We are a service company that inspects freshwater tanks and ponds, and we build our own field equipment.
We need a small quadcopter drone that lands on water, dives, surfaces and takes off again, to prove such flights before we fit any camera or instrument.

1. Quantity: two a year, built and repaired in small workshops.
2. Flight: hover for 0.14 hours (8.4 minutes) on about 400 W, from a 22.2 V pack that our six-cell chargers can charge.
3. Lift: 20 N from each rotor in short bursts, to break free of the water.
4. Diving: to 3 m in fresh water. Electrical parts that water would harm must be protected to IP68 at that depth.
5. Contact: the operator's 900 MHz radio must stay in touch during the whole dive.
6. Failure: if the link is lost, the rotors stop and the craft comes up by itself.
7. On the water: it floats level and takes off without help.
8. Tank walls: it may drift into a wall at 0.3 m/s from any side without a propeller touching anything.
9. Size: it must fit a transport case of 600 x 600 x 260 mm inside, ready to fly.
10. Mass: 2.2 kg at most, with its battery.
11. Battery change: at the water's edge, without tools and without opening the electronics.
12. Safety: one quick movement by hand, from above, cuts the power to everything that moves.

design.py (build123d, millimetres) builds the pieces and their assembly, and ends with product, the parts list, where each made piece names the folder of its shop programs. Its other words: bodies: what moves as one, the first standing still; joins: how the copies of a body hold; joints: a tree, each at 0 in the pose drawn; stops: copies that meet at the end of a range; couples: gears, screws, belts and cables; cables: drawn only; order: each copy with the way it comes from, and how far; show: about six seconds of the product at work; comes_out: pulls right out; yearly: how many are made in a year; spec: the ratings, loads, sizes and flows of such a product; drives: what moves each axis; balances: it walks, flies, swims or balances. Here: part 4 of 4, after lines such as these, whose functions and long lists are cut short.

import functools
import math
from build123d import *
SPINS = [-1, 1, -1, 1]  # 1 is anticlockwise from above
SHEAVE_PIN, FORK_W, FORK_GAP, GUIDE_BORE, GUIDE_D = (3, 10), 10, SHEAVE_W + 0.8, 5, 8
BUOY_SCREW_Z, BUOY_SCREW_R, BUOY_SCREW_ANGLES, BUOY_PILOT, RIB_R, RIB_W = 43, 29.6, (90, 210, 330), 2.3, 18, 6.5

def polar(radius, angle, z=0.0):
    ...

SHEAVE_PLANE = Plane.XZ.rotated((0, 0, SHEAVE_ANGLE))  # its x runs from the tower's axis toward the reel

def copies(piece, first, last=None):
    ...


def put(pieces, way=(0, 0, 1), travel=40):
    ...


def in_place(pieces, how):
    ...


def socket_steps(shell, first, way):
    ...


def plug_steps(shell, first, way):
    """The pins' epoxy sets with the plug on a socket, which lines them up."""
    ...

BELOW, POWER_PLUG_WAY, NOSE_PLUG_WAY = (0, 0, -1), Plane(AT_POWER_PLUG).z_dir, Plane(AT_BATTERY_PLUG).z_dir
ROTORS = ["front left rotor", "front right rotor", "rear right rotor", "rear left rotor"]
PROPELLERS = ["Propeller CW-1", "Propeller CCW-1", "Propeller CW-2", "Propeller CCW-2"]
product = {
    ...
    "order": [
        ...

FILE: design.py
        in_place([*copies("Plug tie", 1, 4), *copies("Lead tie", 1, 4)], "tied"),
        put(["Grip pad-1", "Main fuse-1"]),  # the fuse comes with the fixed power leads
        {"group": "cradle", "steps": [{"put": ["Battery cradle-1"]}, put(copies("Battery liner", 1, 2))]},
        put("@cradle"),
        {"group": "deck socket", "steps": socket_steps("Power socket-1", 3, POWER_PLUG_WAY)},  # its leads are threaded through the deck bush first
        {"group": "deck", "steps": [
            {"put": ["Deck-1"]},
            put(copies("Press nut", 7, 8), BELOW),
            put(["Mid fairing-1", "Battery cushion-1"], BELOW),
            put(["Deck bush-1", "Splice saddle-1"]),
            put("@deck socket", POWER_PLUG_WAY),
        ]},
        put("@deck", travel=60),
        put(copies("Button screw", 1, 10)),
        put("Trim float-1", BELOW),
        put(["USB plug-1", "Lead clip-1"]),
        {"group": "reel", "steps": [{"put": ["Reel-1"]}, put("Tether plug-1", BELOW)]},  # with the tether wound on
        {"group": "slip ring", "steps": [{"put": ["Slip ring body-1", "Slip ring seal-1", "Slip ring rotor-1"]}, put("Slip ring bridge-1")]},
        {"group": "winch", "steps": [  # on the bench, where the tether's free end is led up the open fork before the sheave goes in
            {"put": ["Winch cover-1"]},
            put(copies("Insert", 1, 8)),
            put(["Servo case-1", "Servo output-1"]),
            put(copies("Servo screw", 1, 4), travel=50),
            put("Servo horn-1", BELOW),
            put("Horn screw-1", BELOW),
            put("Sheave-1", BELOW),
            {"put": ["Sheave pin-1"], "path": [list(SHEAVE_PLANE.z_dir * (FORK_W + 1)), [0, 0, -40]]},
            put("@reel", BELOW),
            put(copies("Horn screw", 2, 5), BELOW),
            put("@slip ring", BELOW),
            put(copies("Bridge screw", 1, 2), BELOW),
            put("Winch base-1", BELOW),
        ]},
        put("@winch", travel=70),
        put(copies("Winch screw", 1, 4), travel=60),
        put("Slip ring connector-1"),
        {"group": "collar", "steps": [{"put": ["Collar-1"]}, put(copies("Insert", 9, 11))]},
        put("@collar"),
        put(copies("Button screw", 11, 14)),
        put("Cup-1"),
        put(copies("Button screw", 15, 17), travel=70),
        {"group": "buoy top", "steps": [  # the dipole's lead goes through cap and neck first
            {"put": ["Buoy top-1"]},
            in_place(["Neck potting-1"], "poured"),
            put("Antenna cap-1"),
            put("Dipole antenna-1", (0, -1, 0)),
        ]},
        {"group": "buoy", "steps": [
            {"put": ["Buoy bottom-1"]},
            in_place(["Buoy keel-1"], "poured"),
            put("Tether boot-1", BELOW),  # the tether is drawn through it, its cord tied through the tube's eye and its cores soldered to the receiver; so it can be renewed
            put("Receiver-1"),
            put("Buoy O-ring-1"),
            put("@buoy top"),
            *[put(f"Buoy screw-{k + 1}", polar(1, a)) for k, a in enumerate(BUOY_SCREW_ANGLES)],
        ]},
        put("@buoy", travel=70),
        {"group": "pack", "steps": [{"put": ["Battery-1"]}, put("Battery bumper-1", (1, 0, 0))]},
        put("@pack", (1, 0, 0), 190),
        {"group": "balance plug", "steps": [{"put": ["Balance plug-1"]}, in_place(["Balance potting-1"], "poured")]},
        put("@balance plug", (1, 0, 0)),
        {"group": "nose plug", "steps": plug_steps("Nose plug-1", 1, NOSE_PLUG_WAY)},
        {"group": "nose pair", "steps": [*socket_steps("Battery plug-1", 1, NOSE_PLUG_WAY), put("@nose plug", NOSE_PLUG_WAY)]},
        put("@nose pair", (1, 0, 0)),  # pack and pair go the last 20 together, while a finger feeds the fixed leads back into their lane
        in_place(copies("Battery strap", 1, 2), "tied"),
        {"group": "deck plug", "steps": plug_steps("Power plug-1", 3, POWER_PLUG_WAY)},
        put("@deck plug", POWER_PLUG_WAY),
        put(["Splice sleeve-1", "Test plug-1"]),  # they came with their leads, and are only laid in place here
        put("Servo connector-1"),
        in_place(["Splice tie-1"], "tied"),
        put(PROPELLERS),
        put(copies("Propeller nut", 1, 4)),
    ],
    "show": [
        {"move": {rotor: 1440 * spin for rotor, spin in zip(ROTORS, SPINS)}, "seconds": 2, "steady": True},
        {"move": {**{rotor: 720 * spin for rotor, spin in zip(ROTORS, SPINS)}, "winch": 400}, "seconds": 2},
        {"move": {**{rotor: 1440 * spin for rotor, spin in zip(ROTORS, SPINS)}, "winch": 0}, "seconds": 1.5},
        {"move": {rotor: 2520 * spin for rotor, spin in zip(ROTORS, SPINS)}, "seconds": 1.5, "steady": True},
    ],
    "spec": {
        "grams": 1750,
        "volts": 22.2, "watts": 400, "run_hours": 0.14, "use": "outdoor, wet",
        "ip": 68, "depth_m": 3,  # of potted block, buoy, servo, slip ring, pack, fuse and all plugs, mated dry or capped; motors and sheave run wet, in fresh water
        "loads": [{"on": f"Motor base-{n}", "newtons": 20, "way": [0, 0, 1]} for n in range(1, 5)],
    },
}
